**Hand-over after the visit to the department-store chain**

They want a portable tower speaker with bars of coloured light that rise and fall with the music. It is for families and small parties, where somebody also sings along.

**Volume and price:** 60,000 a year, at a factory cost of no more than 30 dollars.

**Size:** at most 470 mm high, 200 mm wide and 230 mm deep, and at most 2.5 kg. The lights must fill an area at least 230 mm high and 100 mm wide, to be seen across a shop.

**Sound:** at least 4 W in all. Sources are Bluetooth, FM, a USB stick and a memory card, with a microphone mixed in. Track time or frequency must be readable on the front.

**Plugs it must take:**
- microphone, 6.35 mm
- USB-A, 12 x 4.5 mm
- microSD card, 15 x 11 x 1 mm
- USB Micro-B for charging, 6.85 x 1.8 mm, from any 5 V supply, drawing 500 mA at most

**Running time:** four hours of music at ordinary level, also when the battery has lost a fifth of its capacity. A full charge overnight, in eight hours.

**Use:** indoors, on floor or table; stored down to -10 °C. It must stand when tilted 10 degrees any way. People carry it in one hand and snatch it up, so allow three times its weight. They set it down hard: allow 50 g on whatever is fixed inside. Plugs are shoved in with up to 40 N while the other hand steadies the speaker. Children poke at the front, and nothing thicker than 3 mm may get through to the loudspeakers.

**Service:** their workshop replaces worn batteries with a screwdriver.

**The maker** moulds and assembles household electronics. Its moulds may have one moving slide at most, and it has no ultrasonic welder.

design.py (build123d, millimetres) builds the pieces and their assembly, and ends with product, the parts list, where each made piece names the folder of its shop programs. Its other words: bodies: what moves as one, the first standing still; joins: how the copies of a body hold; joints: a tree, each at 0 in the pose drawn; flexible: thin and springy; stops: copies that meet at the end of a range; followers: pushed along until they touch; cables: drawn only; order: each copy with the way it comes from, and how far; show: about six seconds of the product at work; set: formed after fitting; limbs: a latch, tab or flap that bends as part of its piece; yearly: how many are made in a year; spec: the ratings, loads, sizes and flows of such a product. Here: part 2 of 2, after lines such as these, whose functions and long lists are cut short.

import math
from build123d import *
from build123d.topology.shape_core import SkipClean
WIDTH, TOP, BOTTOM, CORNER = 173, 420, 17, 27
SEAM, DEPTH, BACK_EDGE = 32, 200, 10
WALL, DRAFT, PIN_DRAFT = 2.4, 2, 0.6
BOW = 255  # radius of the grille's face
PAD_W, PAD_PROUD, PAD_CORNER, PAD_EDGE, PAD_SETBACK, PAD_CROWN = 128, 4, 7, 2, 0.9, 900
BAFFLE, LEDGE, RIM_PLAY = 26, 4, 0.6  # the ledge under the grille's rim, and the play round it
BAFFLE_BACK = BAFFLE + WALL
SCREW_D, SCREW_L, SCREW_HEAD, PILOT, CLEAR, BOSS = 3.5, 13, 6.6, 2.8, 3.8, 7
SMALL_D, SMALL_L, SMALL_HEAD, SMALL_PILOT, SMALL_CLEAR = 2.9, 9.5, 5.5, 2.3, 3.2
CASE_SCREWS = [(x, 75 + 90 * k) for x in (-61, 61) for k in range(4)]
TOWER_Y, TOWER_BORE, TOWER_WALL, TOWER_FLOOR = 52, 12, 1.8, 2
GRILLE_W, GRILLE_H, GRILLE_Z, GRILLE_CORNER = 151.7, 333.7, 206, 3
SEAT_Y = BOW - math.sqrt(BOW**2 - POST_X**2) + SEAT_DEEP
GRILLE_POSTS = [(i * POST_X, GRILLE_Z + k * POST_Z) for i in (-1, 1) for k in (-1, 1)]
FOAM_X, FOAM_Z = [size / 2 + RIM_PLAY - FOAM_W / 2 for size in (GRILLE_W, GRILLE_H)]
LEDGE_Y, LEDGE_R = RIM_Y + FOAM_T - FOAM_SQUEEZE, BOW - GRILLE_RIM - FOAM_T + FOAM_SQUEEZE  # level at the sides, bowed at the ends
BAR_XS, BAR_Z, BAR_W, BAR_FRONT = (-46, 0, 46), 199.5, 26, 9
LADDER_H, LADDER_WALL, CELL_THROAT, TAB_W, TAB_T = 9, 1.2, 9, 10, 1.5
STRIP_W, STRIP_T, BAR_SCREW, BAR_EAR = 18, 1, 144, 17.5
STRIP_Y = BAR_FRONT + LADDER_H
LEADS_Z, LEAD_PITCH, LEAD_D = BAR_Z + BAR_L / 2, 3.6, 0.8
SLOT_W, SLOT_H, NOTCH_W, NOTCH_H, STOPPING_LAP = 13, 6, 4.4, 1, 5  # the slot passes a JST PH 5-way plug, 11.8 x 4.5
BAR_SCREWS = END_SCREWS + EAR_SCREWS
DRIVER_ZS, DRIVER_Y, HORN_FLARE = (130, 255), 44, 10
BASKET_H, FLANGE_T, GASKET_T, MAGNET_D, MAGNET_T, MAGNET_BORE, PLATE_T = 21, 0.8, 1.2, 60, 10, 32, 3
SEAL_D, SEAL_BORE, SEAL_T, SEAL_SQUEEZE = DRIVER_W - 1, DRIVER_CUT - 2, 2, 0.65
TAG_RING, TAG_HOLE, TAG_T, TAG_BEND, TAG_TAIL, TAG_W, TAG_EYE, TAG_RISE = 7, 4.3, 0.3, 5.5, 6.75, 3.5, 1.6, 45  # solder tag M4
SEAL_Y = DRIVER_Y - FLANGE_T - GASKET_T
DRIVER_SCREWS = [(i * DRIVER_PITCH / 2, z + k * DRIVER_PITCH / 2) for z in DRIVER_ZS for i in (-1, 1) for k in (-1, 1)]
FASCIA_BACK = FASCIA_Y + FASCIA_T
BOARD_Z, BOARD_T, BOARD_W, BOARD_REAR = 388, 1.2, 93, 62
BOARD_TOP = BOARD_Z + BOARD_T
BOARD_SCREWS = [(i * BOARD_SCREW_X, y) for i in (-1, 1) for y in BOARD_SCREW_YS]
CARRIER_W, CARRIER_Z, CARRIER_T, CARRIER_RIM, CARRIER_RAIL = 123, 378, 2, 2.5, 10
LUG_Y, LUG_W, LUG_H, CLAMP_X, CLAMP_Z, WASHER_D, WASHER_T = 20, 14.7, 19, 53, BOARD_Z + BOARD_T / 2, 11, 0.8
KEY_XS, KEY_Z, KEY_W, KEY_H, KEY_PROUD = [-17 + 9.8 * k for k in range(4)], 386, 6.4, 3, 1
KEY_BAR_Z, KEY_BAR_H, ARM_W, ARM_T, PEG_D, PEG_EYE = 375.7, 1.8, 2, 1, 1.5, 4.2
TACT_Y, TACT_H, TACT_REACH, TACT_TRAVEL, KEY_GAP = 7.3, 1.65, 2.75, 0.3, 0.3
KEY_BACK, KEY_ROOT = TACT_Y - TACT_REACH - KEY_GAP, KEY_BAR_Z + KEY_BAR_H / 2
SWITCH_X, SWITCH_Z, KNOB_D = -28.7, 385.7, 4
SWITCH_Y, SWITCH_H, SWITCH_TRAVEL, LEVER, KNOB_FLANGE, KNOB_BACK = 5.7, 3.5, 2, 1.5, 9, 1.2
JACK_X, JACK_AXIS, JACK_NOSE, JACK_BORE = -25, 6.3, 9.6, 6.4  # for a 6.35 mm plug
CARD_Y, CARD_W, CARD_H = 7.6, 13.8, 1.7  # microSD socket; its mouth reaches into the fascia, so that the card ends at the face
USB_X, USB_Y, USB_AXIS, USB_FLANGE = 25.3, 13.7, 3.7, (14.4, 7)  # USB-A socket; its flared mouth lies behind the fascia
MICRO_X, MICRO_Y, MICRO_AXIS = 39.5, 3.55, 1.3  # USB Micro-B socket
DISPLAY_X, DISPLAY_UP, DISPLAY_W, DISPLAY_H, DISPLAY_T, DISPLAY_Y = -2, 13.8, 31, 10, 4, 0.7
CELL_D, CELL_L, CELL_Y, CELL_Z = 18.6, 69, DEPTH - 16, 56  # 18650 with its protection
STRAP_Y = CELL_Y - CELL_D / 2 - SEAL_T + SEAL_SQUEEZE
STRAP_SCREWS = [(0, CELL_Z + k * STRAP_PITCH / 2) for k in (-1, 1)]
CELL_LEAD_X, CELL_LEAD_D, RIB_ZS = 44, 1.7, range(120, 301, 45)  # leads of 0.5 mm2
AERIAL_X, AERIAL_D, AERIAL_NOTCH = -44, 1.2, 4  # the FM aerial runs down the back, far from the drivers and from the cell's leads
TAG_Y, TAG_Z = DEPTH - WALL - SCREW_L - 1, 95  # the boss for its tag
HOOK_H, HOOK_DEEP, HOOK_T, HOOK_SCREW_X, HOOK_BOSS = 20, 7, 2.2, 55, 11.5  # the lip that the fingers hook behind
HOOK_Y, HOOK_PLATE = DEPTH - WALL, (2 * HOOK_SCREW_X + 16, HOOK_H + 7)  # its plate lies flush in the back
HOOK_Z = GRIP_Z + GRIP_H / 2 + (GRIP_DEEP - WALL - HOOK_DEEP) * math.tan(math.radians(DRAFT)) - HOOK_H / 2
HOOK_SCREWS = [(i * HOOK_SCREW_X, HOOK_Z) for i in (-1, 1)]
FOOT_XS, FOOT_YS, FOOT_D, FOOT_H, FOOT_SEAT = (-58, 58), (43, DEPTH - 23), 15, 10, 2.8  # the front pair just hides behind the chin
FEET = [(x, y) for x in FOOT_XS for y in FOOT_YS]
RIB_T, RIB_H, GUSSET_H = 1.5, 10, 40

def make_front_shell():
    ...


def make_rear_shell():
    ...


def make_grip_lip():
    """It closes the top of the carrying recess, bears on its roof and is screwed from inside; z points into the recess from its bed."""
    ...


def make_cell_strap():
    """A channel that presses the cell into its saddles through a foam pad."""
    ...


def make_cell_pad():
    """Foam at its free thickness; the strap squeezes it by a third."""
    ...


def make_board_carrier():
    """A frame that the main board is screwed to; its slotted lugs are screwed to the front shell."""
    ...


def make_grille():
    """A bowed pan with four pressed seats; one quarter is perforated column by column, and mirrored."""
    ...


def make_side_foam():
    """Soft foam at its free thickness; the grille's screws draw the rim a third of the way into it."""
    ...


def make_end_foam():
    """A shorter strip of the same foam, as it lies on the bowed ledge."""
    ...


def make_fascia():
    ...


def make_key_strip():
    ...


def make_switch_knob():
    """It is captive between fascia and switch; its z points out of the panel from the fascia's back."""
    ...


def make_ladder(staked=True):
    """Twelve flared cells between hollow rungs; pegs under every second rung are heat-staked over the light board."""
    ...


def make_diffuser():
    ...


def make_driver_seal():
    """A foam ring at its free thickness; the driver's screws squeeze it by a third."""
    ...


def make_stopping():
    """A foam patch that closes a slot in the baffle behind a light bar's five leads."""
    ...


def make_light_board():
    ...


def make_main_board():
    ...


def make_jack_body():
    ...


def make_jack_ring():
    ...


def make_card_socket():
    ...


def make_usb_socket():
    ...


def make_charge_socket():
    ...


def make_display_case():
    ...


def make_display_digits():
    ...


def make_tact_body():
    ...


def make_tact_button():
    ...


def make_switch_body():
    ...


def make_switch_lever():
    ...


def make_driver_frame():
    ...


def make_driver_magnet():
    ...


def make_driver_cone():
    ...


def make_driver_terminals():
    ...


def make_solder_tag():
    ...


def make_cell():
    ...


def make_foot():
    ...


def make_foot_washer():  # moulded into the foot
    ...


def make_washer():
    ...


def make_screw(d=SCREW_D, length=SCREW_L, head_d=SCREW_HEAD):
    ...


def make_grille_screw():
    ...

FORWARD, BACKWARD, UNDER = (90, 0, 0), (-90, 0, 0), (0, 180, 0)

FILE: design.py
AERIAL_TAG = Location((AERIAL_X, TAG_Y, TAG_Z), FORWARD) * Rot(0, 0, 90)  # on its own boss, tail upward

if __name__ == "__main__":
    ladder, diffuser, light_board = make_ladder(), make_diffuser(), make_light_board()
    screw, small_screw = make_screw(), make_screw(SMALL_D, SMALL_L, SMALL_HEAD)

    grille_screw, seal, stopping = make_grille_screw(), make_driver_seal(), make_stopping()
    side_foam, end_foam = make_side_foam(), make_end_foam()
    frame, magnet, cone, terminals = make_driver_frame(), make_driver_magnet(), make_driver_cone(), make_driver_terminals()
    tact_body, tact_button, foot, foot_washer, washer = make_tact_body(), make_tact_button(), make_foot(), make_foot_washer(), make_washer()
    drivers = [Location((0, DRIVER_Y, z), FORWARD) * Rot(0, 0, 180) for z in DRIVER_ZS]  # terminals upward
    tacts = [Location((x, TACT_Y, BOARD_Z), UNDER) for x in KEY_XS]
    lug_back = LUG_Y + WALL - (CLAMP_Z - CARRIER_Z) * math.tan(math.radians(PIN_DRAFT))
    clamps = [Location((x, lug_back + 0.02, CLAMP_Z), BACKWARD) for x in (-CLAMP_X, CLAMP_X)]
    switched_on = SWITCH_X + SWITCH_TRAVEL / 2
    assembly = Compound(children=[
        Location() * make_front_shell(),  # Front shell-1
        Location() * make_rear_shell(),  # Rear shell-1
        Location() * make_grille(),  # Grille-1
        *[Location((i * FOAM_X, LEDGE_Y, GRILLE_Z), FORWARD) * side_foam for i in (-1, 1)],  # Side foam
        *[Location((0, BOW - LEDGE_R, GRILLE_Z + k * FOAM_Z), FORWARD) * Rot(0, 0, 90) * end_foam for k in (-1, 1)],  # End foam
        Location() * make_fascia(),  # Fascia-1
        Location() * make_key_strip(),  # Key strip-1
        Location((switched_on, FASCIA_BACK, SWITCH_Z), FORWARD) * make_switch_knob(),  # Switch knob-1
        *[Location((x, STRIP_Y, BAR_Z), FORWARD) * ladder for x in BAR_XS],  # Light ladder
        *[Location((x, BAR_FRONT, BAR_Z), FORWARD) * diffuser for x in BAR_XS],  # Diffuser
        *[Location((x, STRIP_Y + STRIP_T, BAR_Z), FORWARD) * light_board for x in BAR_XS],  # Light board
        Location((0, 0, BOARD_Z)) * make_main_board(),  # Main board-1
        Location() * make_board_carrier(),  # Board carrier-1
        Location((JACK_X, 0, BOARD_TOP)) * make_jack_body(),  # Microphone socket-1
        Location((JACK_X, 0, BOARD_TOP)) * make_jack_ring(),  # Microphone socket ring-1
        Location((0, CARD_Y, BOARD_TOP)) * make_card_socket(),  # Card socket-1
        Location((USB_X, USB_Y, BOARD_TOP)) * make_usb_socket(),  # USB socket-1
        Location((MICRO_X, MICRO_Y, BOARD_TOP)) * make_charge_socket(),  # Charging socket-1
        Location((DISPLAY_X, 0, BOARD_TOP)) * make_display_case(),  # Display-1
        Location((DISPLAY_X, 0, BOARD_TOP)) * make_display_digits(),  # Display digits-1
        *[place * tact_body for place in tacts],  # Tact switch
        *[place * tact_button for place in tacts],  # Tact button
        Location((SWITCH_X, SWITCH_Y, BOARD_Z), UNDER) * make_switch_body(),  # Slide switch-1
        Location((switched_on, SWITCH_Y, BOARD_Z), UNDER) * make_switch_lever(),  # Slide switch lever-1
        *[place * frame for place in drivers],  # Driver frame
        *[place * magnet for place in drivers],  # Driver magnet
        *[place * cone for place in drivers],  # Driver cone
        *[place * terminals for place in drivers],  # Driver terminals
        *[Location((0, SEAL_Y, z), FORWARD) * seal for z in DRIVER_ZS],  # Driver seal
        *[Location((x, BAFFLE_BACK + SEAL_T, LEADS_Z - (NOTCH_H + SLOT_H) / 2), FORWARD) * stopping for x in BAR_XS],  # Lead stopping
        Location((0, CELL_Y, CELL_Z), (0, 90, 0)) * make_cell(),  # Cell-1
        Location((0, STRAP_Y, CELL_Z), FORWARD) * make_cell_strap(),  # Cell strap-1
        Location((0, STRAP_Y, CELL_Z), BACKWARD) * make_cell_pad(),  # Cell pad-1
        Location((0, HOOK_Y, HOOK_Z), FORWARD) * make_grip_lip(),  # Grip lip-1
        *[Location((x, y, FOOT_H)) * foot for x, y in FEET],  # Foot
        *[Location((x, y, FOOT_H)) * foot_washer for x, y in FEET],  # Foot washer
        *[place * washer for place in clamps],  # Board washer
        *[place * Pos(0, 0, WASHER_T) * screw for place in clamps],  # Board screw
        *[Location((x, y, BOARD_TOP)) * small_screw for x, y in BOARD_SCREWS],  # Carrier screw
        *[Location((x, STRAP_Y - WALL, z), FORWARD) * screw for x, z in STRAP_SCREWS],  # Strap screw
        *[Location((x, HOOK_Y - HOOK_BOSS - WALL, z), FORWARD) * screw for x, z in HOOK_SCREWS],  # Grip screw
        *[Location((x, y, FOOT_H - FOOT_SEAT), UNDER) * small_screw for x, y in FEET],  # Foot screw
        AERIAL_TAG * make_solder_tag(),  # Aerial tag-1
        AERIAL_TAG * Pos(0, 0, TAG_T) * screw,  # Aerial screw-1
        *[Location((x, DRIVER_Y, z), BACKWARD) * screw for x, z in DRIVER_SCREWS],  # Driver screw
        *[Location((x, STRIP_Y - TAB_T, z), FORWARD) * screw for x, z in BAR_SCREWS],  # Bar screw
        *[Location((x, TOWER_Y + TOWER_FLOOR, z), BACKWARD) * screw for x, z in CASE_SCREWS],  # Cabinet screw
        *[Location((x, SEAT_Y, z), FORWARD) * grille_screw for x, z in GRILLE_POSTS],  # Grille screw
    ])


def copies(name, count):
    return [f"{name}-{k + 1}" for k in range(count)]


def lead(d, colour, *points):
    """A wire through (place, direction) pairs."""
    return {"d": d, "finish": f"{colour} plastic", "through": [["cabinet", list(p), list(way)] for p, way in points]}


UP, DOWN, OUT, BACK = [0, 0, 1], [0, 0, -1], [0, -1, 0], [0, 1, 0]
KEYS = ["mode", "back", "play", "forward"]
DRIVER = "full-range loudspeaker 102 x 102 x 37, 4 ohm, 15 W"
JACK = "audio jack socket for boards 6.35 mm, mono, 12.6 high"
DISPLAY = "red LED display, 4 digits, 31 x 10, 7 long pins"
TACT = "tactile switch 4.7 x 3.5, side push, surface mount, 1.6 N"
SLIDE = "slide switch SPDT 9 x 3.6 x 3.5, right angle, surface mount, 2 mm travel, 0.3 A"
FOOT = "rubber foot 15 x 10, screw hole M3, 5 kg"
TAPPING = {"bought": f"TAPPING {SCREW_D}x{SCREW_L}", "finish": "blackened steel"}
RIM_FOAM = [*copies("Side foam", 2), *copies("End foam", 2)]
SOLDERED = ["Microphone socket-1", "Card socket-1", "USB socket-1", "Charging socket-1", "Display-1", "Slide switch-1", *copies("Tact switch", 4)]
KEY_TURN = round(math.degrees((KEY_GAP + TACT_TRAVEL) / (KEY_Z + KEY_H / 2 - KEY_ROOT)), 2)  # degrees of bend that bottom the switch

# First pins along the board's rear edge: lights and drivers have JST PH plugs and the cell a JST VH; the aerial is soldered in a hole
PLUG_Y, PLUG_PITCH, CELL_PLUG_PITCH, PLUG_TOP = 57, 2, 3.96, BOARD_TOP + 6
BAR_PLUGS, DRIVER_PLUGS, CELL_PLUG, AERIAL = (-35, -21.5, -8), (7, 15), 27, (-32, 50)
TERMINAL_Y, TERMINAL_UP = DRIVER_Y + BASKET_H + 1.5, MAGNET_D / 2 + 7

AERIAL_END = (AERIAL_TAG * Location((TAG_BEND, 0, 0), (0, -TAG_RISE, 0)) * Pos(TAG_TAIL, 0, TAG_T)).position


def from_plug(x, y):
    """Up out of a socket, and down behind the board at that depth."""
    return ((x, PLUG_Y, BOARD_TOP), UP), ((x, (PLUG_Y + y) / 2, PLUG_TOP + 10), BACK), ((x, y, BOARD_Z - 10), DOWN)


product = {
    "name": "Portable tower speaker with light bars",
    "yearly": 60000,
    "pieces": {
        "Front shell": {"folder": "front_shell", "material": "ABS", "finish": "#26272a plastic"},
        "Rear shell": {"folder": "rear_shell", "material": "ABS", "finish": "#26272a plastic"},
        "Grille": {"folder": "grille", "material": "steel DC01", "finish": "black paint"},
        "Fascia": {"folder": "fascia", "material": "acrylic", "finish": "smoked black clear"},
        "Key strip": {"folder": "key_strip", "material": "ABS", "finish": "#38393c plastic"},
        "Switch knob": {"folder": "switch_knob", "material": "ABS", "finish": "#38393c plastic"},
        "Light ladder": {"folder": "light_ladder", "material": "ABS", "finish": "black plastic", "set": True},
        "Diffuser": {"folder": "diffuser", "material": "PET", "finish": "translucent white plastic"},
        "Driver seal": {"folder": "driver_seal", "material": "foam", "finish": "black foam"},

        "Lead stopping": {"folder": "lead_stopping", "material": "foam", "finish": "black foam"},
        "Side foam": {"folder": "side_foam", "material": "foam", "finish": "black foam"},
        "End foam": {"folder": "end_foam", "material": "foam", "finish": "black foam"},
        "Cell pad": {"folder": "cell_pad", "material": "foam", "finish": "black foam"},
        "Cell strap": {"folder": "cell_strap", "material": "ABS", "finish": "black plastic"},
        "Grip lip": {"folder": "grip_lip", "material": "ABS", "finish": "#26272a plastic"},
        "Board carrier": {"folder": "board_carrier", "material": "ABS", "finish": "black plastic"},
        "Light board": {"folder": "light_board", "material": "FR4", "finish": "black plastic"},
        "Main board": {"folder": "main_board", "material": "FR4", "finish": "green plastic"},
        "Microphone socket": {"bought": JACK, "material": "PA6", "finish": "black plastic", "grams": 5},
        "Microphone socket ring": {"bought": JACK, "material": "brass", "finish": "nickel", "grams": 1.5},
        "Card socket": {"bought": "microSD card socket, push-push, surface mount", "material": "stainless steel", "finish": "stainless steel", "grams": 0.6},
        "USB socket": {"bought": "USB-A socket for boards, right angle", "material": "steel", "finish": "nickel", "grams": 2},
        "Charging socket": {"bought": "USB Micro-B socket for boards, 5 V", "material": "steel", "finish": "nickel", "grams": 0.3},
        "Display": {"bought": DISPLAY, "material": "PC", "finish": "black plastic", "grams": 1.5},
        "Display digits": {"bought": DISPLAY, "material": "epoxy", "finish": "#ff2a20 plastic", "grams": 0.4},
        "Tact switch": {"bought": TACT, "material": "PA6", "finish": "zinc steel", "grams": 0.06},
        "Tact button": {"bought": TACT, "material": "PA6", "finish": "black plastic", "grams": 0.01},
        "Slide switch": {"bought": SLIDE, "material": "zinc steel", "finish": "zinc steel", "grams": 0.37},
        "Slide switch lever": {"bought": SLIDE, "material": "pom", "finish": "black plastic", "grams": 0.02},
        "Driver frame": {"bought": DRIVER, "material": "zinc steel", "finish": "zinc steel", "grams": 167},
        "Driver magnet": {"bought": DRIVER, "material": "hard ferrite", "finish": "black ferrite", "grams": 99},
        "Driver cone": {"bought": DRIVER, "material": "paper", "finish": "black paper", "grams": 5.2, "flexible": True},
        "Driver terminals": {"bought": DRIVER, "material": "tinned brass on fibre board", "finish": "tin", "grams": 0.52},
        "Aerial tag": {"bought": "solder tag M4, tail bent up 45 deg", "material": "brass, tinned", "finish": "tinned", "grams": 0.147},
        "Cell": {"bought": "lithium battery pack 3.7 V 2600 mAh, one 18650 with 8 A protection board, thermistor, leads and JST VH plug", "material": "steel", "finish": "blue plastic", "grams": 48},
        "Foot": {"bought": FOOT, "material": "rubber", "finish": "black rubber", "grams": 1.53},
        "Foot washer": {"bought": FOOT, "material": "zinc steel", "finish": "zinc steel", "grams": 0.37},
        "Board washer": {"bought": "large or penny washer ISO7093 M3.5, 11 x 0.8, zinc steel", "material": "mild steel", "finish": "zinc steel", "grams": 0.53},
        **{f"{name} screw": TAPPING for name in ("Board", "Driver", "Bar", "Cabinet", "Strap", "Grip", "Aerial")},
        **{f"{name} screw": {**TAPPING, "bought": f"TAPPING {SMALL_D}x{SMALL_L}"} for name in ("Foot", "Carrier")},
        "Grille screw": {"bought": f"thread-forming screw {SCREW_D} x {SCREW_L}, button head with hexagon socket", "material": "steel", "finish": "nickel", "grams": 1.2,
                         "threads": [{"male": True, "d": SCREW_D, "pitch": -1.57, "from": [0, 0, 0], "to": [0, 0, -SCREW_L]}]},
    },
    "bodies": {"cabinet": ["Front shell-1"], "slider": ["Slide switch lever-1", "Switch knob-1"],
               **{f"{key} button": [f"Tact button-{k + 1}"] for k, key in enumerate(KEYS)}},
    "joins": [["Key strip-1", "Front shell-1", "glue"],
              *[[f"Light ladder-{k}", f"Light board-{k}", "stake"] for k in (1, 2, 3)],
              # Fascia, foam pieces and diffusers are stuck on by a film of adhesive, whose thickness is left out
              *[[part, "Front shell-1", "glue"] for part in ("Fascia-1", *copies("Driver seal", 2), *copies("Lead stopping", 3), *RIM_FOAM)],
              ["Cell pad-1", "Cell strap-1", "glue"],
              *[[f"Diffuser-{k}", f"Light ladder-{k}", "glue"] for k in (1, 2, 3)],
              *[[part, "Main board-1", "solder"] for part in SOLDERED]],
    "joints": [{"name": "power", "type": "slide", "on": "cabinet", "moves": "slider", "at": [SWITCH_X, SWITCH_Y, SWITCH_Z], "axis": [1, 0, 0], "range": [-SWITCH_TRAVEL, 0]},
               *[{"name": f"{key} switch", "type": "slide", "on": "cabinet", "moves": f"{key} button", "at": [x, TACT_Y, BOARD_Z - TACT_H / 2], "axis": BACK, "range": [0, TACT_TRAVEL]}
                 for key, x in zip(KEYS, KEY_XS)]],
    "stops": [{"joint": "power", "at": end, "between": ["Slide switch lever-1", "Slide switch-1"]} for end in (-SWITCH_TRAVEL, 0)],
    "limbs": [{"name": f"{key} key", "of": "Key strip-1", "box": [[x - 4, -3, KEY_ROOT + 0.1], [x + 4, KEY_BACK + 1, KEY_Z + KEY_H]],
               "at": [x, KEY_BACK - ARM_T / 2, KEY_ROOT], "axis": [-1, 0, 0], "range": [0, KEY_TURN]} for key, x in zip(KEYS, KEY_XS)],
    "followers": [{"joint": f"{key} switch", "between": [f"Tact button-{k + 1}", f"{key} key"], "toward": -1} for k, key in enumerate(KEYS)],
    "cables": [
        *[lead(LEAD_D, colour, *from_plug(plug + (k + 2) * PLUG_PITCH, 72), ((x + LEAD_D * k, 45, LEADS_Z), OUT), ((x + LEAD_D * k, BAFFLE, LEADS_Z), OUT),
               ((x + LEAD_PITCH * k, STRIP_Y + STRIP_T, LEADS_Z), OUT))
          for plug, x in zip(BAR_PLUGS, BAR_XS) for k, colour in enumerate(("red", "black", "yellow", "blue", "white"), -2)],
        *[lead(1.3, colour, *from_plug(plug + k * PLUG_PITCH, y), ((6 * k - 3, y, z + TERMINAL_UP + 25), DOWN), ((6 * k - 3, TERMINAL_Y, z + TERMINAL_UP), OUT))
          for plug, z, y in zip(DRIVER_PLUGS, DRIVER_ZS, (95, 82)) for k, colour in enumerate(("white", "black"))],
        *[lead(CELL_LEAD_D, colour, *from_plug(CELL_PLUG + k * CELL_PLUG_PITCH, 100), ((36 + 2 * k, 130, 290), BACK), ((CELL_LEAD_X, 165 + 3 * k, 325), BACK),  # slack for opening the cabinet
               *[((CELL_LEAD_X, DEPTH - WALL - RIB_H + (k + 1) * CELL_LEAD_D, z), DOWN) for z in (RIB_ZS[-1] + 3, RIB_ZS[0] - 3)],
               ((CELL_LEAD_X, CELL_Y + 2 * k - 6, CELL_Z + 22), DOWN), ((CELL_L / 2, CELL_Y + 2 * k - 6, CELL_Z), [-1, 0, 0]))
          for k, colour in enumerate(("red", "black", "yellow"))],
        # FM aerial, with slack for opening the cabinet; its far end is anchored on plastic
        lead(AERIAL_D, "white", ((*AERIAL, BOARD_TOP), UP), ((-50, 62, PLUG_TOP + 8), [-1, 1, 0]), ((-66, 125, 395), BACK), ((-38, 145, 345), DOWN), ((AERIAL_X, 172, 322), BACK),
             *[((AERIAL_X, DEPTH - WALL - RIB_H + AERIAL_NOTCH - AERIAL_D, z), DOWN) for z in (RIB_ZS[-1] + 3, RIB_ZS[0] - 2)], (AERIAL_END, [0, -1, -1])),
    ],
    "order": [
        {"put": ["Front shell-1"]},
        {"put": copies("Driver seal", 2), "from": BACK, "travel": 20},
        *[{"put": [f"Driver {part}-{k}" for part in ("frame", "magnet", "cone", "terminals")], "from": BACK, "travel": 40} for k in (1, 2)],
        {"put": copies("Driver screw", 8), "from": BACK, "travel": 50},
        {"put": ["Key strip-1"], "from": BACK, "travel": 40},
        {"group": "electronics", "steps": [
            {"put": ["Main board-1"]},
            {"put": ["Card socket-1", "USB socket-1", "Charging socket-1"], "from": UP, "travel": 15},
            *[{"put": [f"Tact switch-{k}", f"Tact button-{k}"], "from": DOWN, "travel": 10} for k in (1, 2, 3, 4)],
            {"put": ["Slide switch-1", "Slide switch lever-1"], "from": DOWN, "travel": 10},
            {"put": ["Microphone socket-1", "Microphone socket ring-1"], "from": UP, "travel": 20},
            {"put": ["Display-1", "Display digits-1"], "from": UP, "travel": 25},
            {"put": ["Board carrier-1"], "from": DOWN, "travel": 20},
            {"put": copies("Carrier screw", 4), "from": UP, "travel": 30}]},
        {"put": ["@electronics"], "from": BACK, "travel": 60},
        {"put": copies("Board washer", 2), "from": BACK, "travel": 50},
        {"put": copies("Board screw", 2), "from": BACK, "travel": 50},
        *[step for k in (1, 2, 3) for step in (  # each bar is built and tested with its lead, whose plug then goes through the baffle
            {"group": f"bar {k}", "steps": [{"put": [f"Light board-{k}"]}, {"put": [f"Light ladder-{k}"], "from": OUT, "travel": 15}, {"put": [f"Diffuser-{k}"], "from": OUT, "travel": 10}]},
            {"put": [f"@bar {k}"], "from": OUT, "travel": 30})],
        {"put": copies("Bar screw", len(BAR_SCREWS)), "from": OUT, "travel": 35},
        {"put": copies("Lead stopping", 3), "from": BACK, "travel": 60},
        {"group": "strap", "steps": [{"put": ["Cell strap-1"]}, {"put": ["Cell pad-1"], "from": BACK, "travel": 10}]},
        {"group": "back", "steps": [
            {"put": ["Rear shell-1"]},
            {"put": ["Cell-1"], "from": OUT, "travel": 170},
            {"put": ["@strap"], "from": OUT, "travel": 170},
            {"put": copies("Strap screw", 2), "from": OUT, "travel": 170},
            {"put": ["Grip lip-1"], "from": BACK, "travel": 20},
            {"put": copies("Grip screw", 2), "from": OUT, "travel": 170},
            *[{"put": [f"Foot-{k}", f"Foot washer-{k}"], "from": DOWN, "travel": 15} for k in (1, 2, 3, 4)],
            {"put": copies("Foot screw", 4), "from": DOWN, "travel": 25},
            {"put": ["Aerial tag-1"], "from": OUT, "travel": 170},  # already soldered to the aerial, with the two shells lying side by side
            {"put": ["Aerial screw-1"], "from": OUT, "travel": 170}]},
        {"put": ["@back"], "from": BACK, "travel": 70},  # the cell is plugged in just before
        {"put": copies("Cabinet screw", 8), "from": BACK, "travel": 160},
        {"put": RIM_FOAM, "from": OUT, "travel": 25},
        {"put": ["Grille-1"], "from": OUT, "travel": 20},
        {"put": copies("Grille screw", 4), "from": OUT, "travel": 25},
        {"put": ["Switch knob-1"], "from": OUT, "travel": 10},  # with the cabinet on its back
        {"put": ["Fascia-1"], "from": OUT, "travel": 10},
    ],
    "show": [{"move": {"power": -SWITCH_TRAVEL}, "seconds": 0.6}, {"move": {"power": 0}, "seconds": 0.6}, {"light": True, "seconds": 1},
             *[{"move": {f"{key} key": turn}, "seconds": 0.4} for key in ("mode", "play", "forward") for turn in (KEY_TURN, 0)], {"light": True, "seconds": 1.5}],
    # 5 W is the sound's full output, for which the cell gives 2.5 A; the 5 hours are for music, at a mean of 0.44 A or less
    "spec": {"size": [WIDTH, PAD_PROUD + DEPTH, TOP], "grams": 2000, "volts": 3.7, "watts": 5, "run_hours": 5},
}
